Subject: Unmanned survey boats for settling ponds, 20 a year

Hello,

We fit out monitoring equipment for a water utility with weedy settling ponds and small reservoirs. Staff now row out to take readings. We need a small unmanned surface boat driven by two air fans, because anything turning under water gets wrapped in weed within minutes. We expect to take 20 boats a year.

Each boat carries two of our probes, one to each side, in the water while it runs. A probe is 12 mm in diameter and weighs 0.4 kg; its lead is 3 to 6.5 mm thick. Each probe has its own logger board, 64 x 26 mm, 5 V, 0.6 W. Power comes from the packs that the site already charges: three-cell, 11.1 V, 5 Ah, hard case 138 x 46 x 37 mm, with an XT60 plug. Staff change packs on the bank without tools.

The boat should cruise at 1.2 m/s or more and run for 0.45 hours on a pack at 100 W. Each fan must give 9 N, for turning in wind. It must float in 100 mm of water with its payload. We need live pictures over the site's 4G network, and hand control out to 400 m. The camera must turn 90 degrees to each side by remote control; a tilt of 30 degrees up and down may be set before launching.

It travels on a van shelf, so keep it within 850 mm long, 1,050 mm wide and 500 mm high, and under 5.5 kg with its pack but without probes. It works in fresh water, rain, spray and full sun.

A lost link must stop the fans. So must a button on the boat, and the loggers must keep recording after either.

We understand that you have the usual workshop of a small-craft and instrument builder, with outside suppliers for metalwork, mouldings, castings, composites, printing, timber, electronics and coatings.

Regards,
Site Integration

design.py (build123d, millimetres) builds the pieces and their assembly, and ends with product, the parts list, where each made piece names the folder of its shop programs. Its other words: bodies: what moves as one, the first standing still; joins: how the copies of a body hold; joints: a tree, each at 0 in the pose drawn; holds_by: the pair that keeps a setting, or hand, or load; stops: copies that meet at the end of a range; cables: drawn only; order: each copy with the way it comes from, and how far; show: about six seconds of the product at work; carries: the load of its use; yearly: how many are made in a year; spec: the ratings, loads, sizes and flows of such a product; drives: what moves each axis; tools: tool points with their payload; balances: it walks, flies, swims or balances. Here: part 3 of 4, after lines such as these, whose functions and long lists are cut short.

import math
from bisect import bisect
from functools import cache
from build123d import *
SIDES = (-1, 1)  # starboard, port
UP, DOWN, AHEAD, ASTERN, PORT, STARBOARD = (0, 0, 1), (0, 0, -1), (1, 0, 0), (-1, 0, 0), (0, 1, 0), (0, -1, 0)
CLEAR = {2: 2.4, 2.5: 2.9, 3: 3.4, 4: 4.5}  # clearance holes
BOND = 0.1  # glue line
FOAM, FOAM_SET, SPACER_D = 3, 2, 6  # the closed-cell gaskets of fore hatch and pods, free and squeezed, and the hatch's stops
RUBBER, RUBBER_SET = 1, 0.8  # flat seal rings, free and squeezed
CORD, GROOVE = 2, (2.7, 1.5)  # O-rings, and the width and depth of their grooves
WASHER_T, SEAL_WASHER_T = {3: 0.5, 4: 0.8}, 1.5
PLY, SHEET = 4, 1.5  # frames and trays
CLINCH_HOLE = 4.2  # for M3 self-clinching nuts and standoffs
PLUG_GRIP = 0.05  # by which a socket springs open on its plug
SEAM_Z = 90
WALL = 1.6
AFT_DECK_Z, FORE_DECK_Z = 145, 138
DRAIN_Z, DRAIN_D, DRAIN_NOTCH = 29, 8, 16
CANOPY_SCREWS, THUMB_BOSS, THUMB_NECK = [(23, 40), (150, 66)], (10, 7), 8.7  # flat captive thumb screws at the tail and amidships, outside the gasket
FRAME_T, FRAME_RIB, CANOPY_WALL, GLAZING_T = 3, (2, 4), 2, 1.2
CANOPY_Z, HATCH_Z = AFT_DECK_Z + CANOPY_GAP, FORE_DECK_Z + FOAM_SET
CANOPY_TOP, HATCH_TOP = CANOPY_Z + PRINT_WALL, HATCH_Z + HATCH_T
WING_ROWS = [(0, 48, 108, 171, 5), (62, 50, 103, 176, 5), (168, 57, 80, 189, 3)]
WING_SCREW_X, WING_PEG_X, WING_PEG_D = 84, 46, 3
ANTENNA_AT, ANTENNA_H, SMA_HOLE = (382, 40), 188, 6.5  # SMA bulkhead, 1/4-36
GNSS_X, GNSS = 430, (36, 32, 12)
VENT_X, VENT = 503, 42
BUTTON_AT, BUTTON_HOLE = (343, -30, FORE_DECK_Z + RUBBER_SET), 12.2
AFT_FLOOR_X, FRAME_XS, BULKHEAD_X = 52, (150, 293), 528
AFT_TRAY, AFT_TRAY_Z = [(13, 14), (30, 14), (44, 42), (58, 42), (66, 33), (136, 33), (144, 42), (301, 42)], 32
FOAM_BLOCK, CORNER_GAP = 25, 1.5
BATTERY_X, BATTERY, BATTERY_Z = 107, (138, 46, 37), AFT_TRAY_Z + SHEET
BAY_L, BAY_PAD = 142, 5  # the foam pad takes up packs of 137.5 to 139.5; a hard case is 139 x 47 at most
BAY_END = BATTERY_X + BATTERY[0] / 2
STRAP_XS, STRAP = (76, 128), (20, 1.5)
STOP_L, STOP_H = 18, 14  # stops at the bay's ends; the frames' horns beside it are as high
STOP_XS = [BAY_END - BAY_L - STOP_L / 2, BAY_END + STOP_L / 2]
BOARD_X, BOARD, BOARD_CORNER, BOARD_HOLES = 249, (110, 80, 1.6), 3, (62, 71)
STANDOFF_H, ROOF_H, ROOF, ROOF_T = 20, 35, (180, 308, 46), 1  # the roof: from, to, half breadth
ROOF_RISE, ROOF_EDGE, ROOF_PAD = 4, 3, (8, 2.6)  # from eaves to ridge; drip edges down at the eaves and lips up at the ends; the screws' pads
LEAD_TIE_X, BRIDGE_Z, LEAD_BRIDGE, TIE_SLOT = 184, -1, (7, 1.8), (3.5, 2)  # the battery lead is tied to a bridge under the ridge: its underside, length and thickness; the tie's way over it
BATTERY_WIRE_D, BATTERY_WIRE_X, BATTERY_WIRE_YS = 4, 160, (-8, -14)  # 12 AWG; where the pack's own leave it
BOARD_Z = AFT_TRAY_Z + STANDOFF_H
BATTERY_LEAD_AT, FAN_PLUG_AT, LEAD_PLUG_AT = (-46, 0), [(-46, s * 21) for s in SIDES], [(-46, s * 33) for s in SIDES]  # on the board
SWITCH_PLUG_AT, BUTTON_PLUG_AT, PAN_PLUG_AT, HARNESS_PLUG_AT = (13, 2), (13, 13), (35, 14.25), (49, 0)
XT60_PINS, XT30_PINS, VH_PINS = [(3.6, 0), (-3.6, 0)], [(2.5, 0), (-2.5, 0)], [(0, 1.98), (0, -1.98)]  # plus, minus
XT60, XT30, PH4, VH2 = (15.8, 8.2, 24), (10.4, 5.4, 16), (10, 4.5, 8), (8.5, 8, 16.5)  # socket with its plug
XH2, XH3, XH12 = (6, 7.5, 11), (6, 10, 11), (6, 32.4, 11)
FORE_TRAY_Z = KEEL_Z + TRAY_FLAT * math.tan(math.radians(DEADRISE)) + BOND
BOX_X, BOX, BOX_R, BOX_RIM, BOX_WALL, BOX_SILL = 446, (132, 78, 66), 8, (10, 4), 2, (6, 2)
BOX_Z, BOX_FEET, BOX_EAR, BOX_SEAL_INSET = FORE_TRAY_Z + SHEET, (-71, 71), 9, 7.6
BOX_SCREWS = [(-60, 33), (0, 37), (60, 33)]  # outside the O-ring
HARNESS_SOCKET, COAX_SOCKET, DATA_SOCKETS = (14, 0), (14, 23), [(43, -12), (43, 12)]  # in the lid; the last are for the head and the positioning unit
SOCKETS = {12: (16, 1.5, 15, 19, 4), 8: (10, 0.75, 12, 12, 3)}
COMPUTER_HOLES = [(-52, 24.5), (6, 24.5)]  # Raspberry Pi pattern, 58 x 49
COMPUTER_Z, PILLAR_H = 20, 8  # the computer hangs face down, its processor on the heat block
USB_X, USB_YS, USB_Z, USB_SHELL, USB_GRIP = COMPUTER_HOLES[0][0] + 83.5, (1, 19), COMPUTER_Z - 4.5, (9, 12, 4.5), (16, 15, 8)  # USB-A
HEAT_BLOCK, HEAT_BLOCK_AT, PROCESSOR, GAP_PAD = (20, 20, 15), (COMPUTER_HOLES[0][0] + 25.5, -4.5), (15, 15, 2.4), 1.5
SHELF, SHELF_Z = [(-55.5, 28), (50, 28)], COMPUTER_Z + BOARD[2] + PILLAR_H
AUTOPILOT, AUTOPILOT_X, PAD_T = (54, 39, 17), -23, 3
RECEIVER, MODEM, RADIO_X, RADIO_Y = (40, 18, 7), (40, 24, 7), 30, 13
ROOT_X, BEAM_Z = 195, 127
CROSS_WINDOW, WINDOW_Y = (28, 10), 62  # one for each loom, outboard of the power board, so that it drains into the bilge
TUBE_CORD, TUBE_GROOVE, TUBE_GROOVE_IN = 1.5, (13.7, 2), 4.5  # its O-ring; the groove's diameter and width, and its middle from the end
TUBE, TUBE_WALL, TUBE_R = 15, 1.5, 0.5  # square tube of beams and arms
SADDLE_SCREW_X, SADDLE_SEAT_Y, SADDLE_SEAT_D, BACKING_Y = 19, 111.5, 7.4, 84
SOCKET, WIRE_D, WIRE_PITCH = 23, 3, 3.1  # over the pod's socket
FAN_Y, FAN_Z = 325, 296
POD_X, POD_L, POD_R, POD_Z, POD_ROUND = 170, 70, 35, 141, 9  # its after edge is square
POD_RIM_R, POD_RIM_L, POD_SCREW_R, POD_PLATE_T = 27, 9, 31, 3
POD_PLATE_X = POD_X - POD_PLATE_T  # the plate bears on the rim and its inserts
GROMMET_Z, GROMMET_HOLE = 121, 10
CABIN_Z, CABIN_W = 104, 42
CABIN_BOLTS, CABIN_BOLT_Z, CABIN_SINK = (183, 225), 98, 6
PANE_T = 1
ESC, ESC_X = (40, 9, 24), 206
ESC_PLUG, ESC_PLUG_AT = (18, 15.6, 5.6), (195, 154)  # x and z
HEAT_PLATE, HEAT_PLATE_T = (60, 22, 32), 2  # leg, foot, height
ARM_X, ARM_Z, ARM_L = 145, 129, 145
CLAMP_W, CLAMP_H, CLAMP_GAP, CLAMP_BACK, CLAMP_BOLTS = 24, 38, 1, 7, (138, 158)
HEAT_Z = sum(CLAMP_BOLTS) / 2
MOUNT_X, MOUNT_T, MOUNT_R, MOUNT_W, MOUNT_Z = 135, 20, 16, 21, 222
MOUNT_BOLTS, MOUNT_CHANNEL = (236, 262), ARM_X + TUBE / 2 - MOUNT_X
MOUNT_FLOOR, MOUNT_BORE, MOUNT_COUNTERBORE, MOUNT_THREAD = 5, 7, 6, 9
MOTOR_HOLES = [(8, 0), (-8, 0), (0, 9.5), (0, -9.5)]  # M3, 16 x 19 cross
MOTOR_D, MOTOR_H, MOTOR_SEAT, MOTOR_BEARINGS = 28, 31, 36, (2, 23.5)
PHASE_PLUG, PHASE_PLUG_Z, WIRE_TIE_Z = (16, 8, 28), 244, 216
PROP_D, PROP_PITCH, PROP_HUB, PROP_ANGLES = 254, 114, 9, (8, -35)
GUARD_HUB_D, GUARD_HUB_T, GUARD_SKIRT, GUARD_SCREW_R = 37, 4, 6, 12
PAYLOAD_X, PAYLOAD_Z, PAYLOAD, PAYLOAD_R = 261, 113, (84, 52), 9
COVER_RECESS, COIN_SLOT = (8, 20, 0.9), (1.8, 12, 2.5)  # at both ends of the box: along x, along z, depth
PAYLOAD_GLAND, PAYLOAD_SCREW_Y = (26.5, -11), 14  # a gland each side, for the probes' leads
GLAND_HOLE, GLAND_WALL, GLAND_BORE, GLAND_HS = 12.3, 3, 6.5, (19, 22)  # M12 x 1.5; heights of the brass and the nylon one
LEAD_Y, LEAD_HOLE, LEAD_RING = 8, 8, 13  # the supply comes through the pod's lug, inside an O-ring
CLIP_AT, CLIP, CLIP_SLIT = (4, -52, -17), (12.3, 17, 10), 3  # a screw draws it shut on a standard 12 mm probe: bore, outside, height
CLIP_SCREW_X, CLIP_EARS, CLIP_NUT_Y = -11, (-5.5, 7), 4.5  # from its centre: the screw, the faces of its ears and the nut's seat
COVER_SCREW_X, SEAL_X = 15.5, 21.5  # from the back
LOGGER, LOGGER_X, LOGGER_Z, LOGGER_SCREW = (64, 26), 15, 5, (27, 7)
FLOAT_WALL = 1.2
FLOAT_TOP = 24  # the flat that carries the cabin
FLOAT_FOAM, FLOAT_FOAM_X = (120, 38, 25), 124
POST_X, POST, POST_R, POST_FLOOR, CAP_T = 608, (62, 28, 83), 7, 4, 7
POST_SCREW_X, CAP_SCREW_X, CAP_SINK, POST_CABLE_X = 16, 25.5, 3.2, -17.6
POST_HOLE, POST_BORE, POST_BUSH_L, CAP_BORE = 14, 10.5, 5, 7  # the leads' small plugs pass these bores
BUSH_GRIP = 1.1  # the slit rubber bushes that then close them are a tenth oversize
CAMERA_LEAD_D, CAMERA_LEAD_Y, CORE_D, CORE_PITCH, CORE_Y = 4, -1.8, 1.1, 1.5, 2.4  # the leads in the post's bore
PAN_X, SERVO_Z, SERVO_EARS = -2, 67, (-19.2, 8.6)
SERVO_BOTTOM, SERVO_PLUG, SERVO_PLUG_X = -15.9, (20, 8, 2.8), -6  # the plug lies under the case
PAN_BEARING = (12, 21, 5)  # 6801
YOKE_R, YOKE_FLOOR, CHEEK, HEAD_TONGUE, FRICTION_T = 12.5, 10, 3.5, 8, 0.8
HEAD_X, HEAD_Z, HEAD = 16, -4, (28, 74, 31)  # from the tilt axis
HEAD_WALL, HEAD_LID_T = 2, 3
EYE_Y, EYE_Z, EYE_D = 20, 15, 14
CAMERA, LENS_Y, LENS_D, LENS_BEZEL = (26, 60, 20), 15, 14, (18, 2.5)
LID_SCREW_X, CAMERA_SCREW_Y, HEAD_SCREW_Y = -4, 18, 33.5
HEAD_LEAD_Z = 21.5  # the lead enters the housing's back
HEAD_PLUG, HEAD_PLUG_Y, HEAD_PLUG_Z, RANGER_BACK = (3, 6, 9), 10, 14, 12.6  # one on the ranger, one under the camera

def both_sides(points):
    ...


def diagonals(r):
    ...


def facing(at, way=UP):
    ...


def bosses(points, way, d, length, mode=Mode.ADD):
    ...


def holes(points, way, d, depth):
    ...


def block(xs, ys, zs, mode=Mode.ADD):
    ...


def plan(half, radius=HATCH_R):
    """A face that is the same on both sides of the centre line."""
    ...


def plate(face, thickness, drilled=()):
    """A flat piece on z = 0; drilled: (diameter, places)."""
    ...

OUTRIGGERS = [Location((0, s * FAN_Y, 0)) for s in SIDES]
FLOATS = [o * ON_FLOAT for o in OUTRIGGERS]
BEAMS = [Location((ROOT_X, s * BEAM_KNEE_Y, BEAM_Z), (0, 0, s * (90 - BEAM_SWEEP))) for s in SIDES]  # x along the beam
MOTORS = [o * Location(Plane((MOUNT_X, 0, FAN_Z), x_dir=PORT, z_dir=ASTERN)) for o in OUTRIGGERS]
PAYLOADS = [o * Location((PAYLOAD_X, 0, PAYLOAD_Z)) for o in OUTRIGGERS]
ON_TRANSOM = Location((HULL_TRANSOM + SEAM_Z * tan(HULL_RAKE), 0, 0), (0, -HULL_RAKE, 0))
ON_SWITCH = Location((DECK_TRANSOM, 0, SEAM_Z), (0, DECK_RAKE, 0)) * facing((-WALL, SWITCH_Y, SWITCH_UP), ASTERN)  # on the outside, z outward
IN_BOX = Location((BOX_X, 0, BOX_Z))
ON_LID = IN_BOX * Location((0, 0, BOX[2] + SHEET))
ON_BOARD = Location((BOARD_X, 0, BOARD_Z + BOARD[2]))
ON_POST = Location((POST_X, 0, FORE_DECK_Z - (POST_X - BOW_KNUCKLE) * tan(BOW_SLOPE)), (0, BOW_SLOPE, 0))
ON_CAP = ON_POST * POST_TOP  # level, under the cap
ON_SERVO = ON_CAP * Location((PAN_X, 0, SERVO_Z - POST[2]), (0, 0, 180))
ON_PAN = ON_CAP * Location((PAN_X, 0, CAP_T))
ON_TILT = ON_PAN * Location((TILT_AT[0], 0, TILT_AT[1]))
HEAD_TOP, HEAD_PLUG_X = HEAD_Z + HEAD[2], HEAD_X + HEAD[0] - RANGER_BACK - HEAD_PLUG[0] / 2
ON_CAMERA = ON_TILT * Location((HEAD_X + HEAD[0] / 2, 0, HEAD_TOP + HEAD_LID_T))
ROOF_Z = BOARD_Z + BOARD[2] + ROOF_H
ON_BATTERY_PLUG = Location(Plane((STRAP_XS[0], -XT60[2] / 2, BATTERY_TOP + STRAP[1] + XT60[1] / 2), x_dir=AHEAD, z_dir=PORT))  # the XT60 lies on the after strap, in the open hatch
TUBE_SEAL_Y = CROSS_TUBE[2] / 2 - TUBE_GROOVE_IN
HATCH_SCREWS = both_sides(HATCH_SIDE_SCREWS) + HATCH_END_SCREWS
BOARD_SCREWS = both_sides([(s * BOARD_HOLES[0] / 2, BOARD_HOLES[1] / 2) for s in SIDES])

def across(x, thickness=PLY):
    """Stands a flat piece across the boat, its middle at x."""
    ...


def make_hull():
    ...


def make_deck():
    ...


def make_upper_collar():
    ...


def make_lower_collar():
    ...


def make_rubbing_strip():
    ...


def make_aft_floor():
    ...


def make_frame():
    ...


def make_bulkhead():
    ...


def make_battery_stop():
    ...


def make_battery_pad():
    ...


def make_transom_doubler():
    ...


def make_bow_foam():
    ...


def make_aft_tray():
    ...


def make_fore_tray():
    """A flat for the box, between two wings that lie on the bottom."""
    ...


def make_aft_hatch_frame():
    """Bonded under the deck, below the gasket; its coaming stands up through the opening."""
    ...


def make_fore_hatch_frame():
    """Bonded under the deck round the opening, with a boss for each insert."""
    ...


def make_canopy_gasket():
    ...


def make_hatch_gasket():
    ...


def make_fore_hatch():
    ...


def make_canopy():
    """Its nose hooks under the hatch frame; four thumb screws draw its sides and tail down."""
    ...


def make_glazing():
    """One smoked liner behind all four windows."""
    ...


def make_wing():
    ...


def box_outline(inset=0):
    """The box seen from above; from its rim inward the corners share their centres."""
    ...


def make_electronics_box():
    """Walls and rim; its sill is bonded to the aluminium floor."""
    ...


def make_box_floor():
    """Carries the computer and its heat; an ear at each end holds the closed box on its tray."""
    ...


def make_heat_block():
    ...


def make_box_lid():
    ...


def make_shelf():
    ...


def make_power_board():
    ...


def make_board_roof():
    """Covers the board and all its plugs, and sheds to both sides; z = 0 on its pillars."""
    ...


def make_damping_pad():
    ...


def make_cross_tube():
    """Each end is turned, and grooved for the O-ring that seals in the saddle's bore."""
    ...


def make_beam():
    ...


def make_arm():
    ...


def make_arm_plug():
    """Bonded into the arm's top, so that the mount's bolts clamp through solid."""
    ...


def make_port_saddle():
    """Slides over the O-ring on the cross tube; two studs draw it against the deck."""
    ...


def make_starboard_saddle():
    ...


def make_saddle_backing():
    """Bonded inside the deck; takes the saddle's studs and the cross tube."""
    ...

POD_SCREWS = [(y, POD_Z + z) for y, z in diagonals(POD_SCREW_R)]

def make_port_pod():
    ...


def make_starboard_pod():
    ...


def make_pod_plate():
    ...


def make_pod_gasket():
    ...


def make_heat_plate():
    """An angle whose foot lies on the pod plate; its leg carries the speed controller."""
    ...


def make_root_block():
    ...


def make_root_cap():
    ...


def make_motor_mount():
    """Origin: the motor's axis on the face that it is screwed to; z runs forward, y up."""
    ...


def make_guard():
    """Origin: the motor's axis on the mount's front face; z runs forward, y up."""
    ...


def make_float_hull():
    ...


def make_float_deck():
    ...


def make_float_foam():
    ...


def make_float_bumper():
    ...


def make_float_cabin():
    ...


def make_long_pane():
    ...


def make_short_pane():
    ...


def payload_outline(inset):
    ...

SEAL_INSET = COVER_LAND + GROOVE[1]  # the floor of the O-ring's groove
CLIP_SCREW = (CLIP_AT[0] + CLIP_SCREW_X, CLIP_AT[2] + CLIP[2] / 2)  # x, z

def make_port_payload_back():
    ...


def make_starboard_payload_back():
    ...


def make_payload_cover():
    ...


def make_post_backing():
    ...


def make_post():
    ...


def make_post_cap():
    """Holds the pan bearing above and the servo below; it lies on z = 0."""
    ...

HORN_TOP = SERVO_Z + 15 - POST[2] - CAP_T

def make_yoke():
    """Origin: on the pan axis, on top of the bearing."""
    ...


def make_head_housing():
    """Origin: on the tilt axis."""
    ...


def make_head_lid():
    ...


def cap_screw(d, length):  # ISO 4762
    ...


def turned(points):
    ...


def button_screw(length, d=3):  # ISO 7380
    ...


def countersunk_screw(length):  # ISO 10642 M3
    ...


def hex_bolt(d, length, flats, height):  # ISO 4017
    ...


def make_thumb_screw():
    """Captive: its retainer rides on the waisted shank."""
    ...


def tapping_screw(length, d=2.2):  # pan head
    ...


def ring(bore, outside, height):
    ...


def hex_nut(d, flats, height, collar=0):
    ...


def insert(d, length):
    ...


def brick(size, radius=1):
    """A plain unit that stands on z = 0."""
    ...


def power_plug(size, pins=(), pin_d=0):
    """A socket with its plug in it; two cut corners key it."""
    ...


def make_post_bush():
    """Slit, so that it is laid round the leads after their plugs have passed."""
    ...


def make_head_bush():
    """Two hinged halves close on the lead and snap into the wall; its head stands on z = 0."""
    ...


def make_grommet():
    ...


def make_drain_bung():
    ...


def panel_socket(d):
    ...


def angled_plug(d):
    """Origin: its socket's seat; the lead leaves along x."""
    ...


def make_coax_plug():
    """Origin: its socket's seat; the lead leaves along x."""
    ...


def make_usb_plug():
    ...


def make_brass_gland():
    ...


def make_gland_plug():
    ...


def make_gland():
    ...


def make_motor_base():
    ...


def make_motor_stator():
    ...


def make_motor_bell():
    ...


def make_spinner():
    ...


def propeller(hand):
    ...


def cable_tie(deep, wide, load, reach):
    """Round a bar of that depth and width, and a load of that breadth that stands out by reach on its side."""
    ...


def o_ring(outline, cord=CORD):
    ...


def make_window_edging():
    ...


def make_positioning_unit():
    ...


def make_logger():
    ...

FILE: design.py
def make_computer():
    (x, y), _ = COMPUTER_HOLES
    with BuildPart() as computer:
        add(plate(plan([(x - 3.5, y + 3.5), (x + 81.5, y + 3.5)], 3), 1.6, [(2.7, both_sides(COMPUTER_HOLES))]))
        for a, b, high in ((-26.5, -11.5, 16), (-8.5, 6.5, 16), (10, 26, 13.5)):  # USB and network sockets
            block((x + 66, USB_X), (a, b), (1.6, 1.6 + high))
        for v in USB_YS:
            block((USB_X - USB_SHELL[0], USB_X), (-v - USB_SHELL[1] / 2, -v + USB_SHELL[1] / 2), [1.6 + COMPUTER_Z - USB_Z + s * (USB_SHELL[2] - PLUG_GRIP) / 2 for s in SIDES], Mode.SUBTRACT)
        block((x + 4, x + 54), (y - 2.5, y + 2.5), (1.6, 10))  # pin header
        with Locations((HEAT_BLOCK_AT[0], -HEAT_BLOCK_AT[1], 1.6)):
            Box(*PROCESSOR, align=(Align.CENTER, Align.CENTER, Align.MIN))
    return computer.part


def pillar(d, flats, height, depth=6):
    with BuildPart() as spacer:
        with BuildSketch():
            RegularPolygon(flats / 2, 6, major_radius=False)
        extrude(amount=height)
        bosses([(0, 0, 0)], DOWN, d, 6)
        holes([(0, 0, height)], DOWN, d, depth)
    return spacer.part


def make_strap():
    with BuildPart() as strap:
        with BuildSketch(Plane.YZ):
            Rectangle(BATTERY[1] + 2 * STRAP[1], BATTERY[2] + SHEET + 2 * STRAP[1])
            Rectangle(BATTERY[1], BATTERY[2] + SHEET, mode=Mode.SUBTRACT)
        extrude(amount=STRAP[0] / 2, both=True)
    return strap.part


def make_antenna():
    return turned([(6.35 / 2, 0), (5, 0), (5, 24), (4.4, 26), (5, 28), (5, 50), (3.8, ANTENNA_H - 2), (2.6, ANTENNA_H), (0, ANTENNA_H), (0, 8), (6.35 / 2, 8)])


def make_antenna_socket():
    with BuildPart() as socket:  # SMA bulkhead jack; its flange bears under z = 0
        bosses([(0, 0, 0)], UP, 6.35, 11)
        bosses([(0, 0, 0)], DOWN, 4.5, 12)
        with BuildSketch():
            RegularPolygon(4, 6, major_radius=False)
        extrude(amount=-2)
    return socket.part


def make_button_body():
    with BuildPart() as body:
        add(turned([(0, -18), (5, -18), (5, -12), (6, -12), (6, 0), (7, 0), (7, 0.7), (6.2, 1.5), (4.6, 1.5), (4.6, -2.5), (0, -2.5)]))
        with Locations((-2.5, 0, -20), (2.5, 0, -20)):
            Box(0.5, 2.2, 6)
    return body.part


def make_button():
    with BuildPart() as button:
        bosses([(0, 0, -1)], UP, 9, 2.8)
        fillet(button.edges().sort_by(Axis.Z)[-1], 0.25)
    return button.part


def make_switch_body():
    with BuildPart() as body:
        add(turned([(0, -26), (7, -26), (7, -15), (8, -15), (8, 0), (9, 0), (9, 1.2), (8.2, 2), (6.1, 2), (6.1, -3.1), (0, -3.1)]))
        with Locations((-4, 0, -29), (4, 0, -29)):
            Box(0.5, 2.8, 8)
    return body.part


def make_switch_button():
    with BuildPart() as button:
        bosses([(0, 0, -0.5)], UP, 12, 2.8)
        fillet(button.edges().sort_by(Axis.Z)[-1], 0.25)
    return button.part


def make_servo_case():
    with BuildPart() as case:
        block((-16.7, 6.1), (-6.1, 6.1), (SERVO_BOTTOM, 6.8))
        block((SERVO_EARS[0] - 2.25, SERVO_EARS[1] + 2.25), (-6.1, 6.1), (0, 2.5))
        bosses([(0, 0, 6.8)], UP, 11.6, 4)
        bosses([(-6.6, 0, 6.8)], UP, 5.6, 4)
        holes([(0, 0, 10.8)], DOWN, 5, 2)
        holes([(x, 0, 0) for x in SERVO_EARS], UP, 2, 2.5)
    return case.part


def make_servo_output():
    with BuildPart() as output:
        bosses([(0, 0, 8.8)], UP, 4.8, 5)
        with Locations((0, 0, 12.5)), PolarLocations(2.4, 21):  # the spline
            Box(0.48, 0.3, 2.6, mode=Mode.SUBTRACT)
        holes([(0, 0, 13.8)], DOWN, 2, 4)
    return output.part


def make_servo_horn():
    with BuildPart() as horn:  # two arms, cut short
        bosses([(0, 0, 11.3)], UP, 7.2, 3.7)
        with BuildSketch(Plane.XY.offset(13.5)):
            SlotOverall(11.6, 4, rotation=90)
        extrude(amount=1.5)
        holes([(0, 0, 13.8)], DOWN, 4.8, 3)
        holes([(0, 0, 15)], DOWN, CLEAR[2], 3)
    return horn.part


def make_ranger():
    front = HEAD_X + HEAD[0]
    with BuildPart() as ranger:
        block((front - RANGER_BACK, front - 11), (-29, 29), (EYE_Z - 9, EYE_Z + 9))
        bosses([(front - 11, s * EYE_Y, EYE_Z) for s in SIDES], AHEAD, EYE_D, 10.6)
        bosses([(front - 11, s * EYE_Y, EYE_Z) for s in SIDES], AHEAD, EYE_D + 2, 9)
    return ranger.part


def make_camera_body():
    depth, width, height = CAMERA
    with BuildPart() as body:
        block((-depth / 2 - 1, depth / 2 - 3), (-width / 2, width / 2), (0, height - 1))
        fillet(body.edges().filter_by(Axis.Z).group_by(Axis.X)[0], 2)
        bosses([(depth / 2 - 3, LENS_Y, height / 2)], AHEAD, LENS_D, 6)  # lens
        with BuildSketch(Plane.YZ.offset(depth / 2)):
            with Locations((LENS_Y, height / 2)):
                RectangleRounded(LENS_BEZEL[0], LENS_BEZEL[0], 3)
        extrude(amount=LENS_BEZEL[1])
        holes([(depth / 2 + 3, LENS_Y, height / 2)], ASTERN, 9, 1)
        holes([(LID_SCREW_X, s * CAMERA_SCREW_Y, 0) for s in SIDES], UP, 3, 6)
        with Locations((LID_SCREW_X, HEAD_PLUG_Y, 0)):  # the well of its socket
            Box(HEAD_PLUG[0] - PLUG_GRIP, HEAD_PLUG[1], 4, mode=Mode.SUBTRACT)
    return body.part


def make_camera_face():
    depth, width, height = CAMERA
    with BuildPart() as face:
        block((-depth / 2 - 1, depth / 2), (-width / 2, width / 2), (0, height))
        fillet(face.edges().filter_by(Axis.Z), 2)
        block((-depth, depth / 2 - 3), (-width, width), (0, height - 1), Mode.SUBTRACT)
        holes([(0, LENS_Y, height / 2)], AHEAD, LENS_D, depth)
        block((depth / 2 - 0.5, depth), (-24, -6), (4, height - 4), Mode.SUBTRACT)  # status window
        bosses([(0, -LENS_Y, height)], UP, 9, 1)  # shutter button
    return face.part


def each(frames, *places):
    """The same places on both outriggers, starboard first."""
    return [frame * place for frame in frames for place in places]


def on_sides(frames, place):
    """One place on each side; place(s) gives it for the side s."""
    return [frame * place(s) for frame, s in zip(frames, SIDES)]


def upright(x, z):
    """Stands a flat piece across the boat on x, its origin at the height z."""
    return Location(Plane((x, 0, z), x_dir=PORT, z_dir=AHEAD))


TILT_HALF = HEAD_TONGUE / 2 + FRICTION_T + CHEEK

if __name__ == "__main__":
    m3_insert, seal_washer = insert(3, 5), ring(4.2, 9, SEAL_WASHER_T)
    m3_nut, m4_nut = hex_nut(3, 5.5, 2.4, 1.6), hex_nut(4, 7, 3.2, 1.8)
    m3_washer, m4_washer = ring(3.2, 7, WASHER_T[3]), ring(4.3, 9, WASHER_T[4])
    gland_nut = hex_nut(12, 15, 2.8)
    button_6, button_8, button_10, tapping = button_screw(6), button_screw(8), button_screw(10), tapping_screw(6.5)
    clinch_nut = turned([(1.5, -0.9), (2.1, -0.9), (2.1, 0), (3.15, 0), (3.15, 1.5), (1.5, 1.5)])
    bearing_places = [Location((0, 0, z)) for z in MOTOR_BEARINGS]
    canopy_screws, box_screws = both_sides(CANOPY_SCREWS), both_sides(BOX_SCREWS)
    wing_feet = both_sides([(WING_SCREW_X, WING_ROWS[1][0])])
    pane_places = [Location(Plane.XZ.offset(y)) for y in (CABIN_W / 2 - PANE_T, -CABIN_W / 2)]
    mount_face, arms = upright(MOUNT_X, FAN_Z), each(OUTRIGGERS, Location((ARM_X, 0, ARM_Z), (0, -90, 0)))
    on_m3_washer, on_m4_washer, on_seal_washer = (Location((0, 0, t)) for t in (WASHER_T[3], WASHER_T[4], SEAL_WASHER_T))
    saddle_seats = [facing((ROOT_X + k * SADDLE_SCREW_X, s * BACKING_Y, BEAM_Z), (0, -s, 0)) for s in SIDES for k in SIDES]
    root_seats = each(OUTRIGGERS, *[facing((POD_PLATE_X + POD_PLATE_T + HEAT_PLATE_T, 0, z), AHEAD) for z in CLAMP_BOLTS])
    sma_seats = [Location((x, y, HATCH_TOP)) for x, y in both_sides([ANTENNA_AT])] + [ON_LID * Location(p) for p in both_sides([COAX_SOCKET])]
    data_seats, harness_seat = [ON_LID * Location(p) for p in DATA_SOCKETS], ON_LID * Location(HARNESS_SOCKET)
    about_turn, on_switch_seal = Location((0, 0, 0), (0, 0, 180)), ON_SWITCH * Location((0, 0, RUBBER_SET))
    gland_seats = [on_sides(PAYLOADS, lambda s: Location(Plane((0, k * s * PAYLOAD_GLAND[0], PAYLOAD_GLAND[1]), x_dir=PORT, z_dir=ASTERN))) for k in (1, -1)]  # outboard, inboard

    mount_seats = each(OUTRIGGERS, *[facing((ARM_X - TUBE / 2, 0, z), ASTERN) for z in MOUNT_BOLTS])
    guard_seats = each(OUTRIGGERS, *[mount_face * Location((x, y, MOUNT_T + GUARD_HUB_T)) for x, y in diagonals(GUARD_SCREW_R)])
    payload_seats = each(PAYLOADS, *[facing((GLAND_WALL, s * PAYLOAD_SCREW_Y, 0), AHEAD) for s in SIDES])
    clip_ear = lambda y, way: on_sides(PAYLOADS, lambda s: Location(Plane((CLIP_SCREW[0], s * (CLIP_AT[1] + y), CLIP_SCREW[1]), x_dir=AHEAD, z_dir=(0, s * way, 0))))
    post_seats = [ON_POST * Location((s * POST_SCREW_X, 0, POST_FLOOR)) for s in SIDES]
    tilt_seats = [ON_TILT * facing((0, s * TILT_HALF, 0), (0, s, 0)) for s in SIDES]

    def copies(piece, places):
        return [place * piece for place in places]

    assembly = Compound(children=[
        Location() * make_hull(),  # Hull-1
        Location() * make_deck(),  # Deck-1
        Location((0, 0, SEAM_Z + WALL + BOND)) * make_upper_collar(),  # Upper collar-1
        Location((0, 0, SEAM_Z - WALL - BOND), (180, 0, 0)) * make_lower_collar(),  # Lower collar-1
        Location((0, 0, SEAM_Z)) * make_rubbing_strip(),  # Rubbing strip-1
        ON_TRANSOM * upright(BOND, 0) * make_transom_doubler(),  # Transom doubler-1
        ON_TRANSOM * facing((-WALL, 0, DRAIN_Z), ASTERN) * make_drain_bung(),  # Drain bung-1
        across(AFT_FLOOR_X) * make_aft_floor(),  # Aft floor-1
        *copies(make_frame(), [across(x) for x in FRAME_XS]),  # Frame
        across(BULKHEAD_X) * make_bulkhead(),  # Bulkhead-1
        *copies(make_bow_foam(), [upright(BULKHEAD_X + PLY / 2 + k * FOAM_BLOCK, 0) for k in (0, 1)]),  # Bow foam
        Location((0, 0, AFT_TRAY_Z)) * make_aft_tray(),  # Aft tray-1
        *copies(make_battery_stop(), [Location((x, 0, BATTERY_Z), (0, 0, 90)) * across(0) for x in STOP_XS]),  # Battery stop
        upright(BAY_END - BAY_L, BATTERY_Z + STOP_H / 2) * make_battery_pad(),  # Battery pad-1
        Location((0, 0, FORE_TRAY_Z)) * make_fore_tray(),  # Fore tray-1
        *copies(ring(3, CLINCH_HOLE, STANDOFF_H), [Location((BOARD_X + x, y, AFT_TRAY_Z)) for x, y in BOARD_SCREWS]),  # Board standoff
        *copies(clinch_nut, [facing((BOX_X + x, 0, FORE_TRAY_Z), DOWN) for x in BOX_FEET]),  # Tray nut
        Location((BATTERY_X, 0, BATTERY_Z)) * brick(BATTERY, 4),  # Battery-1
        *copies(make_strap(), [Location((x, 0, AFT_TRAY_Z + (BATTERY[2] + SHEET) / 2)) for x in STRAP_XS]),  # Battery strap
        Location((BOARD_X, 0, BOARD_Z)) * make_power_board(),  # Power board-1
        *copies(pillar(3, 5.5, ROOF_H), [ON_BOARD * Location(p) for p in BOARD_SCREWS]),  # Roof pillar
        Location((0, 0, ROOF_Z)) * make_board_roof(),  # Board roof-1
        *copies(button_8, [ON_BOARD * Location((x, y, ROOF_H + ROOF_PAD[1])) for x, y in BOARD_SCREWS]),  # Board screw
        Location(Plane((LEAD_TIE_X, -BATTERY_WIRE_D, ROOF_Z + BRIDGE_Z + LEAD_BRIDGE[1] / 2), x_dir=PORT, z_dir=ASTERN)) * cable_tie(2 * BATTERY_WIRE_D, LEAD_BRIDGE[1], 2 * BATTERY_WIRE_D - 1, BATTERY_WIRE_D - 0.2),  # Lead tie-1
        ON_BATTERY_PLUG * power_plug(XT60),  # Battery plug-1
        *copies(power_plug(XT30, XT30_PINS, 1.6), [ON_BOARD * Location(p) for p in FAN_PLUG_AT]),  # Fan plug
        *copies(brick(PH4, 0.4), [ON_BOARD * Location(p) for p in LEAD_PLUG_AT]),  # Lead plug
        ON_BOARD * Location(PAN_PLUG_AT) * brick(XH3, 0.4),  # Pan plug-1
        ON_BOARD * Location(SWITCH_PLUG_AT) * brick(VH2, 0.4),  # Switch plug-1
        ON_BOARD * Location(BUTTON_PLUG_AT) * brick(XH2, 0.4),  # Button plug-1
        ON_BOARD * Location(HARNESS_PLUG_AT) * brick(XH12, 0.4),  # Harness plug-1
        IN_BOX * make_electronics_box(),  # Electronics box-1
        IN_BOX * make_box_floor(),  # Box floor-1
        *copies(m3_insert, [IN_BOX * Location((x, y, BOX[2])) for x, y in box_screws]),  # Lid insert
        *copies(turned([(0, 0), (CLINCH_HOLE / 2, 0), (CLINCH_HOLE / 2, COMPUTER_Z), (1.25, COMPUTER_Z), (1.25, COMPUTER_Z - 8), (0, COMPUTER_Z - 8)]), [IN_BOX * Location(p) for p in both_sides(COMPUTER_HOLES)]),  # Computer standoff
        *copies(button_6, [IN_BOX * Location((x, 0, SHEET)) for x in BOX_FEET]),  # Box screw
        IN_BOX * Location((*HEAT_BLOCK_AT, SHEET)) * make_heat_block(),  # Heat block-1
        IN_BOX * Location((*HEAT_BLOCK_AT, SHEET + HEAT_BLOCK[2])) * brick((*PROCESSOR[:2], GAP_PAD), 0.4),  # Gap pad-1
        IN_BOX * Location((0, 0, COMPUTER_Z + BOARD[2]), (180, 0, 0)) * make_computer(),  # Computer-1
        *copies(make_usb_plug(), [IN_BOX * Location((USB_X, y, USB_Z)) for y in USB_YS]),  # USB plug
        *copies(pillar(2.5, 5, PILLAR_H), [IN_BOX * Location((x, y, SHELF_Z - PILLAR_H)) for x, y in both_sides(COMPUTER_HOLES)]),  # Shelf pillar
        IN_BOX * Location((0, 0, SHELF_Z)) * make_shelf(),  # Shelf-1
        *copies(cap_screw(2.5, 6), [IN_BOX * Location((x, y, SHELF_Z + SHEET)) for x, y in both_sides(COMPUTER_HOLES)]),  # Shelf screw
        IN_BOX * Location((AUTOPILOT_X, 0, SHELF_Z + SHEET)) * make_damping_pad(),  # Damping pad-1
        IN_BOX * Location((AUTOPILOT_X, 0, SHELF_Z + SHEET + PAD_T)) * brick(AUTOPILOT, 3),  # Autopilot-1
        IN_BOX * Location((RADIO_X, -RADIO_Y, SHELF_Z + SHEET)) * brick(RECEIVER),  # Receiver-1
        IN_BOX * Location((RADIO_X, RADIO_Y, SHELF_Z + SHEET)) * brick(MODEM),  # Data radio-1
        IN_BOX * Location((0, 0, BOX[2] - GROOVE[1] + CORD / 2)) * o_ring(box_outline(BOX_SEAL_INSET)),  # Box O-ring-1
        IN_BOX * Location((0, 0, BOX[2])) * make_box_lid(),  # Box lid-1
        *copies(button_6, [IN_BOX * Location((x, y, BOX[2] + SHEET)) for x, y in box_screws]),  # Lid screw
        harness_seat * panel_socket(12),  # Harness socket-1
        harness_seat * Location((0, 0, -SHEET - 3)) * hex_nut(SOCKETS[12][0], SOCKETS[12][3], 3),  # Harness socket nut-1
        harness_seat * about_turn * angled_plug(12),  # Box plug-1
        *copies(panel_socket(8), data_seats),  # Data socket
        *copies(hex_nut(SOCKETS[8][0], SOCKETS[8][3], 2.5), each(data_seats, Location((0, 0, -SHEET - 2.5)))),  # Data socket nut
        *copies(angled_plug(8), [data_seats[0], data_seats[1] * about_turn]),  # Data plug
        *copies(make_coax_plug(), each(sma_seats[2:], about_turn)),  # Coax plug
        Location((0, 0, AFT_DECK_Z - WALL - BOND - FRAME_T)) * make_aft_hatch_frame(),  # Aft hatch frame-1
        *copies(m3_insert, [Location((x, y, AFT_DECK_Z - WALL - BOND)) for x, y in canopy_screws]),  # Canopy insert
        Location((0, 0, AFT_DECK_Z)) * make_canopy_gasket(),  # Canopy gasket-1
        Location() * make_canopy(),  # Canopy-1
        Location() * make_glazing(),  # Glazing-1
        Location() * make_wing(),  # Wing-1
        *copies(m3_insert, [facing((x, y, CANOPY_TOP), DOWN) for x, y in wing_feet]),  # Wing insert
        *copies(countersunk_screw(8), [facing((x, y, CANOPY_Z), DOWN) for x, y in wing_feet]),  # Wing screw
        *copies(make_thumb_screw(), [Location((x, y, AFT_DECK_Z + THUMB_BOSS[1])) for x, y in canopy_screws]),  # Canopy screw
        *copies(ring(2.2, 6, 0.5), [Location((x, y, AFT_DECK_Z + 0.5)) for x, y in canopy_screws]),  # Screw retainer
        Location((0, 0, FORE_DECK_Z - WALL - BOND - FRAME_T)) * make_fore_hatch_frame(),  # Fore hatch frame-1
        *copies(m3_insert, [Location((x, y, FORE_DECK_Z - WALL - BOND)) for x, y in HATCH_SCREWS]),  # Hatch insert
        Location((0, 0, FORE_DECK_Z)) * make_hatch_gasket(),  # Hatch gasket-1
        Location((0, 0, HATCH_Z)) * make_fore_hatch(),  # Fore hatch-1
        *copies(ring(3.2, SPACER_D, FOAM_SET), [Location((x, y, FORE_DECK_Z)) for x, y in HATCH_SCREWS]),  # Hatch spacer
        *copies(button_10, [Location((x, y, HATCH_TOP)) for x, y in HATCH_SCREWS]),  # Hatch screw
        *copies(ring(6.35, 9.5, RUBBER), each(sma_seats, Location((0, 0, -SHEET - RUBBER)))),  # Socket seal
        *copies(make_antenna_socket(), each(sma_seats, Location((0, 0, -SHEET - RUBBER_SET)))),  # Antenna socket
        *copies(hex_nut(6.35, 8, 2), sma_seats),  # Socket nut
        *copies(make_antenna(), [Location((x, y, HATCH_TOP + 2)) for x, y in both_sides([ANTENNA_AT])]),  # Antenna
        Location((GNSS_X, 0, HATCH_TOP)) * make_positioning_unit(),  # Positioning unit-1
        Location((VENT_X, 0, HATCH_TOP)) * brick((VENT, VENT, 0.8), 2),  # Vent patch-1
        Location((*BUTTON_AT[:2], FORE_DECK_Z)) * ring(12, 14, RUBBER),  # Button seal-1
        Location(BUTTON_AT) * make_button_body(),  # Stop button body-1
        Location(BUTTON_AT) * make_button(),  # Stop button-1
        Location(BUTTON_AT) * Location((0, 0, -RUBBER_SET - WALL - 3)) * hex_nut(12, 14, 3),  # Stop button nut-1
        ON_SWITCH * ring(16, 18, RUBBER),  # Switch seal-1
        on_switch_seal * make_switch_body(),  # Main switch body-1
        on_switch_seal * make_switch_button(),  # Main switch-1
        ON_SWITCH * Location((0, 0, -WALL - 3)) * hex_nut(16, 18, 3),  # Main switch nut-1
        Location((ROOT_X, 0, BEAM_Z), (0, 0, 90)) * make_cross_tube(),  # Cross tube-1
        *copies(make_window_edging(), [Location((ROOT_X, s * WINDOW_Y, BEAM_Z), (0, 0, 90)) for s in SIDES]),  # Window edging
        *copies(make_saddle_backing(), [Location((ROOT_X, 0, 0), (0, 0, a)) for a in (180, 0)]),  # Saddle backing
        Location((ROOT_X, 0, 0)) * make_starboard_saddle(),  # Starboard saddle-1
        Location((ROOT_X, 0, 0)) * make_port_saddle(),  # Port saddle-1
        *copies(o_ring(Circle((TUBE_GROOVE[0] + TUBE_CORD) / 2, mode=Mode.PRIVATE), TUBE_CORD), [facing((ROOT_X, s * TUBE_SEAL_Y, BEAM_Z), PORT) for s in SIDES]),  # Saddle O-ring
        *copies(seal_washer, saddle_seats),  # Saddle washer
        *copies(hex_bolt(4, 35, 7, 2.8), [Location(Plane((ROOT_X + k * SADDLE_SCREW_X, s * SADDLE_SEAT_Y, BEAM_Z), x_dir=AHEAD, z_dir=(0, s, 0))) for s in SIDES for k in SIDES]),  # Saddle screw
        *copies(m4_nut, each(saddle_seats, on_seal_washer)),  # Saddle nut
        *copies(make_beam(), BEAMS),  # Beam
        OUTRIGGERS[0] * make_starboard_pod(),  # Starboard pod-1
        OUTRIGGERS[1] * make_port_pod(),  # Port pod-1
        *copies(m3_insert, each(OUTRIGGERS, *[facing((POD_X, y, z), ASTERN) for y, z in POD_SCREWS])),  # Pod insert
        *copies(make_pod_gasket(), each(OUTRIGGERS, upright(POD_X + FOAM_SET - FOAM, POD_Z))),  # Pod gasket
        *copies(make_pod_plate(), each(OUTRIGGERS, upright(POD_PLATE_X, POD_Z))),  # Pod plate
        *copies(button_8, each(OUTRIGGERS, *[facing((POD_PLATE_X, y, z), ASTERN) for y, z in POD_SCREWS])),  # Pod screw
        *copies(make_grommet(), each(OUTRIGGERS, Location(Plane((POD_PLATE_X, 0, GROMMET_Z), x_dir=STARBOARD, z_dir=ASTERN)))),  # Grommet
        *copies(make_heat_plate(), on_sides(OUTRIGGERS, lambda s: Location((POD_PLATE_X + POD_PLATE_T, 0, HEAT_Z), (90 - 90 * s, 0, 0)))),  # Heat plate
        *copies(brick((ESC[0], ESC[2], ESC[1]), 2), on_sides(OUTRIGGERS, lambda s: Location((ESC_X, -s * (ESC[1] + HEAT_PLATE_T), HEAT_Z), (-90 * s, 0, 0)))),  # Speed controller
        *copies(brick(ESC_PLUG), on_sides(OUTRIGGERS, lambda s: Location((ESC_PLUG_AT[0], -s * HEAT_PLATE_T, ESC_PLUG_AT[1]), (-90 * s, 0, 0)))),  # Controller plug
        *copies(make_root_block(), each(OUTRIGGERS, Location((POD_PLATE_X, 0, HEAT_Z), (0, -90, 0)))),  # Root block
        *copies(make_root_cap(), each(OUTRIGGERS, Location((ARM_X - TUBE / 2 - CLAMP_BACK, 0, HEAT_Z), (0, 90, 0)))),  # Root cap
        *copies(cap_screw(4, 50), each(OUTRIGGERS, *[facing((ARM_X - TUBE / 2 - CLAMP_BACK, 0, z), ASTERN) for z in CLAMP_BOLTS])),  # Root bolt
        *copies(seal_washer, root_seats),  # Root washer
        *copies(m4_nut, each(root_seats, on_seal_washer)),  # Root nut
        *copies(make_arm(), arms),  # Arm
        *copies(make_arm_plug(), arms),  # Arm plug
        *copies(make_motor_mount(), each(OUTRIGGERS, mount_face)),  # Motor mount
        *copies(button_screw(25, 4), each(OUTRIGGERS, *[facing((MOUNT_X + MOUNT_T, 0, z), AHEAD) for z in MOUNT_BOLTS])),  # Mount bolt
        *copies(m4_washer, mount_seats),  # Mount washer
        *copies(m4_nut, each(mount_seats, on_m4_washer)),  # Mount nut
        *copies(make_motor_base(), MOTORS),  # Motor base
        *copies(make_motor_stator(), MOTORS),  # Motor stator
        *copies(ring(5.8, 9, 4), each(MOTORS, *bearing_places)),  # Motor bearing outer ring
        *copies(ring(4, 5.6, 4), each(MOTORS, *bearing_places)),  # Motor bearing inner ring
        *copies(make_motor_bell(), MOTORS),  # Motor bell
        *copies(cap_screw(3, 8), each(MOTORS, *[facing((x, y, -MOUNT_FLOOR), DOWN) for x, y in MOTOR_HOLES])),  # Motor screw
        MOTORS[0] * Location((0, 0, MOTOR_SEAT), (0, 0, PROP_ANGLES[0])) * propeller(1),  # Starboard propeller-1
        MOTORS[1] * Location((0, 0, MOTOR_SEAT), (0, 0, PROP_ANGLES[1])) * propeller(-1),  # Port propeller-1
        *copies(make_spinner(), each(MOTORS, Location((0, 0, MOTOR_SEAT + PROP_HUB)))),  # Spinner nut
        *copies(make_guard(), each(OUTRIGGERS, upright(MOUNT_X + MOUNT_T, FAN_Z))),  # Guard
        *copies(m3_washer, guard_seats),  # Guard washer
        *copies(button_10, each(guard_seats, on_m3_washer)),  # Guard screw
        *copies(brick(PHASE_PLUG, 2), on_sides(OUTRIGGERS, lambda s: Location((MOUNT_X + MOUNT_T / 2, -s * (MOUNT_W + PHASE_PLUG[1]) / 2, PHASE_PLUG_Z - PHASE_PLUG[2] / 2)))),  # Phase plug
        *copies(cable_tie(MOUNT_T, MOUNT_W, *PHASE_PLUG[:2]), on_sides(OUTRIGGERS, lambda s: Location((MOUNT_X, 0, PHASE_PLUG_Z + 4), (90 + 90 * s, 0, 0)))),  # Cable tie
        *copies(cable_tie(TUBE, TUBE, 4 * WIRE_D, (MOUNT_W + PHASE_PLUG[1] + WIRE_D - TUBE) / 2), on_sides(OUTRIGGERS, lambda s: Location((ARM_X - TUBE / 2, 0, WIRE_TIE_Z), (90 + 90 * s, 0, 0)))),  # Wire tie
        *copies(make_float_hull(), FLOATS),  # Float hull
        *copies(make_float_deck(), FLOATS),  # Float deck
        *copies(make_float_foam(), each(FLOATS, Location((FLOAT_FOAM_X, 0, FLOAT_TOP - FLOAT_WALL - BOND - FLOAT_FOAM[2])))),  # Float foam
        *copies(make_float_bumper(), FLOATS),  # Float bumper
        *copies(make_float_cabin(), OUTRIGGERS),  # Float cabin
        *copies(make_long_pane(), each(OUTRIGGERS, *pane_places)),  # Long pane
        *copies(make_short_pane(), each(OUTRIGGERS, *pane_places)),  # Short pane
        *copies(cap_screw(3, 35), each(OUTRIGGERS, *[facing((x, CABIN_SINK - CABIN_W / 2, CABIN_BOLT_Z), STARBOARD) for x in CABIN_BOLTS])),  # Float bolt
        *copies(m3_nut, each(OUTRIGGERS, *[Location(Plane((x, CABIN_W / 2 - CABIN_SINK, CABIN_BOLT_Z), x_dir=AHEAD, z_dir=PORT)) for x in CABIN_BOLTS])),  # Float nut
        *copies(m3_insert, each(PAYLOADS, *[facing((0, s * PAYLOAD_SCREW_Y, 0), AHEAD) for s in SIDES])),  # Payload insert
        *copies(o_ring(Circle(LEAD_RING / 2, mode=Mode.PRIVATE)), on_sides(OUTRIGGERS, lambda s: facing((PAYLOAD_X - GROOVE[1] + CORD / 2, s * LEAD_Y, BEAM_Z), AHEAD))),  # Lead O-ring
        PAYLOADS[0] * make_starboard_payload_back(),  # Starboard payload back-1
        PAYLOADS[1] * make_port_payload_back(),  # Port payload back-1
        *copies(m3_washer, payload_seats),  # Payload washer
        *copies(button_8, each(payload_seats, on_m3_washer)),  # Payload screw
        *copies(m3_washer, clip_ear(CLIP_EARS[0], -1)),  # Clamp washer
        *copies(cap_screw(3, 16), each(clip_ear(CLIP_EARS[0], -1), on_m3_washer)),  # Clamp screw
        *copies(m3_nut, clip_ear(CLIP_NUT_Y, 1)),  # Clamp nut
        *copies(make_brass_gland(), gland_seats[0]),  # Payload gland
        *copies(make_gland(), gland_seats[1]),  # Probe gland
        *copies(make_gland_plug(), [seat * Location((0, 0, h)) for seats, h in zip(gland_seats, GLAND_HS) for seat in seats]),  # Gland plug
        *copies(gland_nut, each(gland_seats[0] + gland_seats[1], Location((0, 0, -GLAND_WALL - 2.8)))),  # Payload gland nut
        *copies(make_logger(), each(PAYLOADS, upright(LOGGER_X, LOGGER_Z))),  # Logger
        *copies(tapping, each(PAYLOADS, *[facing((LOGGER_X + 1.6, s * LOGGER_SCREW[0], LOGGER_Z + LOGGER_SCREW[1]), AHEAD) for s in SIDES])),  # Logger screw
        *copies(o_ring(Plane.YZ * payload_outline(SEAL_INSET - CORD / 2)), each(PAYLOADS, Location((SEAL_X, 0, 0)))),  # Payload O-ring
        *copies(make_payload_cover(), PAYLOADS),  # Payload cover
        *copies(tapping, each(PAYLOADS, *[facing((COVER_SCREW_X, s * (PAYLOAD[0] / 2 - COVER_RECESS[2]), 0), (0, s, 0)) for s in SIDES])),  # Cover screw
        ON_POST * Location((0, 0, -WALL - BOND - SHEET)) * make_post_backing(),  # Post backing-1
        *copies(clinch_nut, [ON_POST * facing((s * POST_SCREW_X, 0, -WALL - BOND - SHEET), DOWN) for s in SIDES]),  # Post nut
        ON_POST * make_post(),  # Post-1
        ON_POST * Location((0, 0, -POST_BUSH_L)) * make_post_bush(),  # Post bush-1
        *copies(m3_washer, post_seats),  # Post washer
        *copies(button_10, each(post_seats, on_m3_washer)),  # Post screw
        *copies(m3_insert, [ON_CAP * Location((s * CAP_SCREW_X, 0, 0)) for s in SIDES]),  # Post insert
        ON_CAP * make_post_cap(),  # Post cap-1
        ON_CAP * Location((POST_CABLE_X, 0, 0)) * ring(CAMERA_LEAD_D, BUSH_GRIP * CAP_BORE, CAP_T),  # Cap bush-1
        *copies(cap_screw(3, 10), [ON_CAP * Location((s * CAP_SCREW_X, 0, CAP_T - CAP_SINK)) for s in SIDES]),  # Cap screw
        ON_SERVO * make_servo_case(),  # Pan servo case-1
        ON_SERVO * make_servo_output(),  # Pan servo output-1
        ON_SERVO * make_servo_horn(),  # Servo horn-1
        *copies(tapping_screw(8, 2), [ON_SERVO * facing((x, 0, 0), DOWN) for x in SERVO_EARS]),  # Servo screw
        ON_SERVO * Location((SERVO_PLUG_X, 0, SERVO_BOTTOM), (180, 0, 0)) * brick(SERVO_PLUG, 0.4),  # Servo plug-1
        ON_PAN * Location((0, 0, -PAN_BEARING[2])) * ring(15.1, *PAN_BEARING[1:]),  # Pan bearing outer ring-1
        ON_PAN * Location((0, 0, -PAN_BEARING[2])) * ring(PAN_BEARING[0], 14.9, PAN_BEARING[2]),  # Pan bearing inner ring-1
        ON_PAN * make_yoke(),  # Yoke-1
        ON_PAN * Location((0, 0, HORN_TOP + 4)) * cap_screw(2, 8),  # Horn screw-1
        *copies(ring(4.3, 9, FRICTION_T), [ON_TILT * facing((0, s * HEAD_TONGUE / 2, 0), (0, s, 0)) for s in SIDES]),  # Friction washer
        *copies(m4_washer, tilt_seats),  # Tilt washer
        tilt_seats[0] * on_m4_washer * cap_screw(4, 25),  # Tilt screw-1
        tilt_seats[1] * on_m4_washer * m4_nut,  # Tilt nut-1
        ON_TILT * make_head_housing(),  # Head housing-1
        ON_TILT * Location(Plane((HEAD_X, 0, HEAD_LEAD_Z), x_dir=PORT, z_dir=ASTERN)) * make_head_bush(),  # Head bush-1
        ON_TILT * make_ranger(),  # Ranger-1
        *copies(brick(HEAD_PLUG, 0.1), [ON_TILT * Location((HEAD_PLUG_X, -HEAD_PLUG_Y, HEAD_PLUG_Z)), ON_CAMERA * Location((LID_SCREW_X, HEAD_PLUG_Y, 2 - HEAD_PLUG[2]))]),  # Head plug
        ON_CAMERA * Location((0, 0, -HEAD_LID_T)) * make_head_lid(),  # Head lid-1
        *copies(tapping_screw(9.5), [ON_CAMERA * Location((LID_SCREW_X, s * HEAD_SCREW_Y, 0)) for s in SIDES]),  # Head screw
        ON_CAMERA * make_camera_body(),  # Camera body-1
        ON_CAMERA * make_camera_face(),  # Camera face-1
        *copies(button_8, [ON_CAMERA * facing((LID_SCREW_X, s * CAMERA_SCREW_Y, -HEAD_LID_T), DOWN) for s in SIDES]),  # Camera screw
    ])


# ---- Parts list
YELLOW, WHITE, BLACK, GREY = "#f7c20a", "#f4f2ec", "black plastic", "#85828a plastic"
MOTOR = "brushless outrunner motor 2216, 900 KV, 200 W, 18 A, shaft M6"
SERVO = "hobby servo micro 13 g, metal gears, 0.18 N m"
BUTTON = "panel push button 12 mm, latching, flush, 2 A"
SWITCH = "panel push button 16 mm, latching, flush, 3 A"
CAMERA_UNIT = "waterproof camera 1080p, USB, 5 V 2 W"

MADE = [
    ("ASA", "#ee8a12 plastic", ["Hull"]),
    ("ASA", f"{YELLOW} plastic", ["Deck", "Float hull", "Float deck"]),
    ("ASA", GREY, ["Upper collar", "Lower collar"]),
    ("ASA", f"{WHITE} plastic", ["Head lid"]),
    ("plywood", "birch", ["Transom doubler", "Aft floor", "Frame", "Bulkhead", "Battery stop"]),
    ("foam", "white foam", ["Bow foam", "Float foam"]),
    ("foam", "black foam", ["Damping pad", "Battery pad", "Pod gasket"]),
    ("foam", "#d9a90a foam", ["Canopy gasket", "Hatch gasket"]),
    ("aluminium 5052-H32", f"{YELLOW} paint", ["Fore hatch"]),
    ("aluminium 5052-H32", f"{WHITE} paint", ["Pod plate"]),
    ("aluminium 5052-H32", "aluminium", ["Aft tray", "Fore tray", "Shelf", "Post backing", "Heat plate", "Box floor", "Box lid"]),
    ("aluminium 6063-T6", "aluminium", ["Cross tube", "Arm", "Heat block"]),
    ("aluminium 6063-T6", f"{WHITE} paint", ["Beam"]),
    ("aluminium 6061-T6", "black anodised", ["Root block", "Root cap", "Motor mount"]),
    ("PA12", f"{YELLOW} paint", ["Canopy", "Wing", "Float cabin"]),
    ("PA12", f"{WHITE} paint", ["Starboard saddle", "Port saddle", "Starboard pod", "Port pod", "Post", "Post cap", "Head housing", "Board roof"]),
    ("PA12", f"{WHITE} plastic", ["Aft hatch frame", "Fore hatch frame", "Saddle backing", "Arm plug"]),
    ("PA12", "black paint", ["Float bumper", "Starboard payload back", "Port payload back", "Yoke"]),
    ("PA12", "#e3202e paint", ["Guard"]),
    ("PA12", "#f7601a paint", ["Payload cover"]),
    ("PA12", "light grey paint", ["Electronics box"]),
    ("resin", "#17141a plastic", ["Glazing"]),
    ("acrylic", "#17141a plastic", ["Long pane", "Short pane"]),
    ("FR4", "green", ["Power board"]),
]
STANDARD = {
    "ISO7380 M3x6": ["Lid screw", "Box screw"],
    "ISO7380 M3x8": ["Pod screw", "Payload screw", "Camera screw", "Board screw"],
    "ISO7380 M3x10": ["Hatch screw", "Guard screw", "Post screw"],
    "ISO7380 M4x25": ["Mount bolt"],
    "ISO10642 M3x8": ["Wing screw"],
    "ISO4762 M2x8": ["Horn screw"],
    "ISO4762 M2.5x6": ["Shelf screw"],
    "ISO4762 M3x8": ["Motor screw"],
    "ISO4762 M3x10": ["Cap screw"],
    "ISO4762 M3x16": ["Clamp screw"],
    "ISO4762 M3x35": ["Float bolt"],
    "ISO4762 M4x25": ["Tilt screw"],
    "ISO4017 M4x35": ["Saddle screw"],
    "ISO4762 M4x50": ["Root bolt"],
    "ISO10511 M3": ["Float nut", "Clamp nut"],
    "ISO10511 M4": ["Root nut", "Mount nut", "Tilt nut", "Saddle nut"],
    "ISO7089 M3": ["Guard washer", "Clamp washer"],
    "ISO7089 M4": ["Mount washer", "Tilt washer"],
    "TAPPING 2x8": ["Servo screw"],
    "TAPPING 2.2x6.5": ["Logger screw", "Cover screw"],
    "TAPPING 2.2x9.5": ["Head screw"],
    "CLINCH M3": ["Tray nut", "Post nut"],
    "STANDOFF M3x20": ["Board standoff"],
}
PLAIN = {
    "INSERT M3x5": ["Lid insert", "Canopy insert", "Hatch insert", "Wing insert", "Pod insert", "Payload insert", "Post insert"],
    "NYLON M3": ["Payload washer", "Post washer"],
    "NYLON M4": ["Friction washer"],
    "GLAND M12": ["Probe gland"],
    "BEARING 6801-2RS": ["Pan bearing outer ring", "Pan bearing inner ring"],
}


def thread(male, d, pitch, start, end, x=0, y=0):
    return {"male": male, "d": d, "pitch": pitch, "from": [x, y, start], "to": [x, y, end]}


def unit(bought, material, finish, grams, *threads, **more):
    return {"bought": bought, "material": material, "finish": finish, "grams": grams, **({"threads": list(threads)} if threads else {}), **more}


PIECES = {
    **{name: {"folder": name.lower().replace(" ", "_"), "material": material, "finish": finish} for material, finish, names in MADE for name in names},
    **{name: {"bought": size, "material": "stainless steel 304", "finish": "stainless steel"} for size, names in STANDARD.items() for name in names},
    **{name: {"bought": size} for size, names in PLAIN.items() for name in names},
    "Payload gland": unit("brass cable gland M12 x 1.5, cable 3 to 6.5 mm, IP68", "brass", "nickel", 14.8, thread(True, 12, 1.5, 0, -6)),
    "Gland plug": unit("blanking pin for cable gland M12, 6.5 mm", "pa66", BLACK, 0.4),
    "Payload gland nut": unit("lock nut for cable gland M12 x 1.5, 15 across flats", "brass", "nickel", 1.9, thread(False, 12, 1.5, 0, 2.8)),
    **{name: unit("sealing washer M4, 4.2 x 9 x 1.5, with bonded EPDM", "stainless steel 304", "stainless steel", 0.4) for name in ("Saddle washer", "Root washer")},
    "Canopy screw": unit("captive knurled thumb screw M3 x 14, waisted shank, low slotted head 12 x 2.5", "stainless steel 303", f"{YELLOW} paint", 2.5, thread(True, 3, 0.5, -THUMB_NECK, -THUMB_NECK - 5)),
    "Screw retainer": unit("push-on retaining washer for captive screws M3, nylon", "pa66", "natural white nylon", 0.02, flexible=True),
    "Motor base": unit(MOTOR, "aluminium 7075", "black anodised", 9, *[thread(False, 3, 0.5, 0, 5, x, y) for x, y in MOTOR_HOLES]),
    "Motor stator": unit(MOTOR, "copper on silicon steel", "copper", 31),
    "Motor bearing outer ring": unit(MOTOR, "stainless steel", "stainless steel", 0.7),
    "Motor bearing inner ring": unit(MOTOR, "stainless steel", "stainless steel", 0.3),
    "Motor bell": unit(MOTOR, "aluminium and steel", "black anodised", 30, thread(True, 6, 1, MOTOR_SEAT, MOTOR_SEAT + 17)),
    "Spinner nut": unit("propeller spinner nut M6, self-locking", "aluminium", "black anodised", 3, thread(False, 6, 1, 0, 10)),
    "Starboard propeller": unit("propeller 254 x 114, right hand, bore 6", "PA6-GF30", BLACK, 13),
    "Port propeller": unit("propeller 254 x 114, left hand, bore 6", "PA6-GF30", BLACK, 13),
    "Speed controller": unit("brushless speed controller 30 A, 2 to 4 cells, reversing, potted, current limit set to 18 A", "potted board", "#22324f plastic", 28),
    "Controller plug": unit("plug and socket XT30 (2+2), 30 A, with two signal poles", "PA6", BLACK, 3),
    "Phase plug": unit("three-pole plug and socket MT60, 30 A, gold contacts, wires sealed by adhesive-lined sleeves", "PA6", "#f2c500 plastic", 10),
    **{name: unit("cable tie 2.5 x 160, nylon, 80 N", "pa66", "natural white nylon", 0.4, flexible=True) for name in ("Cable tie", "Wire tie")},
    "Lead tie": unit("cable tie 2.5 x 100, nylon, 80 N", "pa66", "natural white nylon", 0.3, flexible=True),
    "Head bush": unit("strain relief bushing, hole 8 x 7.3, round cord 3.8", "pa6", BLACK, 0.54),
    "Grommet": unit("sealing grommet for three 3 mm wires, hole 10, panel 3", "rubber EPDM", "black rubber", 0.5, flexible=True),
    "Window edging": unit("grommet strip for 2 mm panels, by the metre", "rubber EPDM", "black rubber", 0.3, flexible=True),
    "Rubbing strip": unit("self-adhesive edge trim 4.4 x 1.2, by the metre", "PVC", "#9a979c plastic", 12, flexible=True),
    "Post bush": unit("slit sealing bush for a 10.5 mm bore, one 4 mm lead and three cores", "rubber EPDM", "black rubber", 0.9),
    "Cap bush": unit("slit sealing bush for a 7 mm bore and a 4 mm lead", "rubber EPDM", "black rubber", 0.3),
    "Drain bung": unit("rubber drain bung with barb and pull tab, for an 8 mm hole", "rubber EPDM", "black rubber", 1),
    "Payload O-ring": unit("O-ring 70 x 2, silicone 50", "silicone", "red rubber", 0.9),
    "Lead O-ring": unit("O-ring 11 x 2, silicone 50", "silicone", "red rubber", 0.15),
    "Saddle O-ring": unit("O-ring 13.5 x 1.5, silicone 50", "silicone", "red rubber", 0.1),
    "Box O-ring": unit("O-ring 105 x 2, silicone 50", "silicone", "red rubber", 1.2),
    "Hatch spacer": unit("round spacer M3 x 2, bore 3.2, outside 6, nylon", "pa66", "natural white nylon", 0.05),
    "Gap pad": unit("thermal gap pad 15 x 15 x 1.5, 6 W/m K", "silicone", "grey rubber", 1),
    "Battery": unit("lithium polymer pack 3S 11.1 V 5 Ah, hard case, with 60 A protection and thermistor", "lithium polymer cells", "#1d4fa0 plastic", 460),
    "Battery strap": unit("hook-and-loop battery strap 20 x 300", "fabric", "black fabric", 7, flexible=True),
    "Battery plug": unit("plug and socket XT60, 60 A, in line, wires sealed by adhesive-lined sleeves", "PA6", "#f2c500 plastic", 7),
    "Fan plug": unit("plug and socket XT30, 30 A", "PA6", "#f2c500 plastic", 2),
    "Lead plug": unit("plug and socket JST PH, 4 poles, 2 A", "PA66", "white plastic", 0.5),
    "Pan plug": unit("plug and socket JST XH, 3 poles, 3 A", "PA66", "white plastic", 0.7),
    "Switch plug": unit("plug and socket JST VH, 2 poles, 10 A", "PA66", "white plastic", 1.5),
    "Button plug": unit("plug and socket JST XH, 2 poles, 3 A", "PA66", "white plastic", 0.5),
    "Harness plug": unit("plug and socket JST XH, 12 poles, 3 A", "PA66", "white plastic", 2.4),
    "Head plug": unit("plug and socket JST SH, 4 poles, 1 A", "PA66", "white plastic", 0.2),
    "Harness socket": unit("circular connector M12 A, 12 pins, panel, front mount, sealed, 30 V, 1.5 A", "brass", "nickel", 21.6, thread(True, 16, 1.5, 0, -15), thread(False, 12, 1, 4, -4.5)),
    "Harness socket nut": unit("panel nut M16 x 1.5", "brass", "nickel", 2.8, thread(False, 16, 1.5, 0, 3)),
    "Box plug": unit("circular cable plug M12 A, 12 pins, angled, moulded on its lead, 30 V, 1.5 A", "TPU", BLACK, 13, thread(True, 12, 1, -4.5, 4)),
    "Data socket": unit("circular connector M8 A, 8 pins, panel, front mount, sealed, 30 V, 1.5 A", "brass", "nickel", 6.3, thread(True, 10, 0.75, 0, -12), thread(False, 8, 1, 3, -3.5)),
    "Data socket nut": unit("panel nut M10 x 0.75", "brass", "nickel", 1, thread(False, 10, 0.75, 0, 2.5)),
    "Data plug": unit("circular cable plug M8 A, 8 pins, angled, moulded on its lead, 30 V, 1.5 A", "TPU", BLACK, 5, thread(True, 8, 1, -3.5, 3)),
    "Coax plug": unit("SMA plug, angled, crimped on its lead", "brass", "brass", 4, thread(False, 6.35, 0.706, 4.5, 8.7)),
    "USB plug": unit("USB-A plug with a short grip, moulded on its lead, 2 A", "PVC", BLACK, 3),
    "Servo plug": unit("servo plug and socket, 3 poles, keyed, 3 A", "PA66", BLACK, 0.6),
    "Computer": unit("single-board computer 85 x 56, 5 V 6 W", "FR4", "#1f7a3c plastic", 46),
    "Computer standoff": unit("self-clinching standoff M2.5 x 20, blind, aluminium", "aluminium 7075", "aluminium", 0.7, thread(False, 2.5, 0.45, COMPUTER_Z, COMPUTER_Z - 8)),
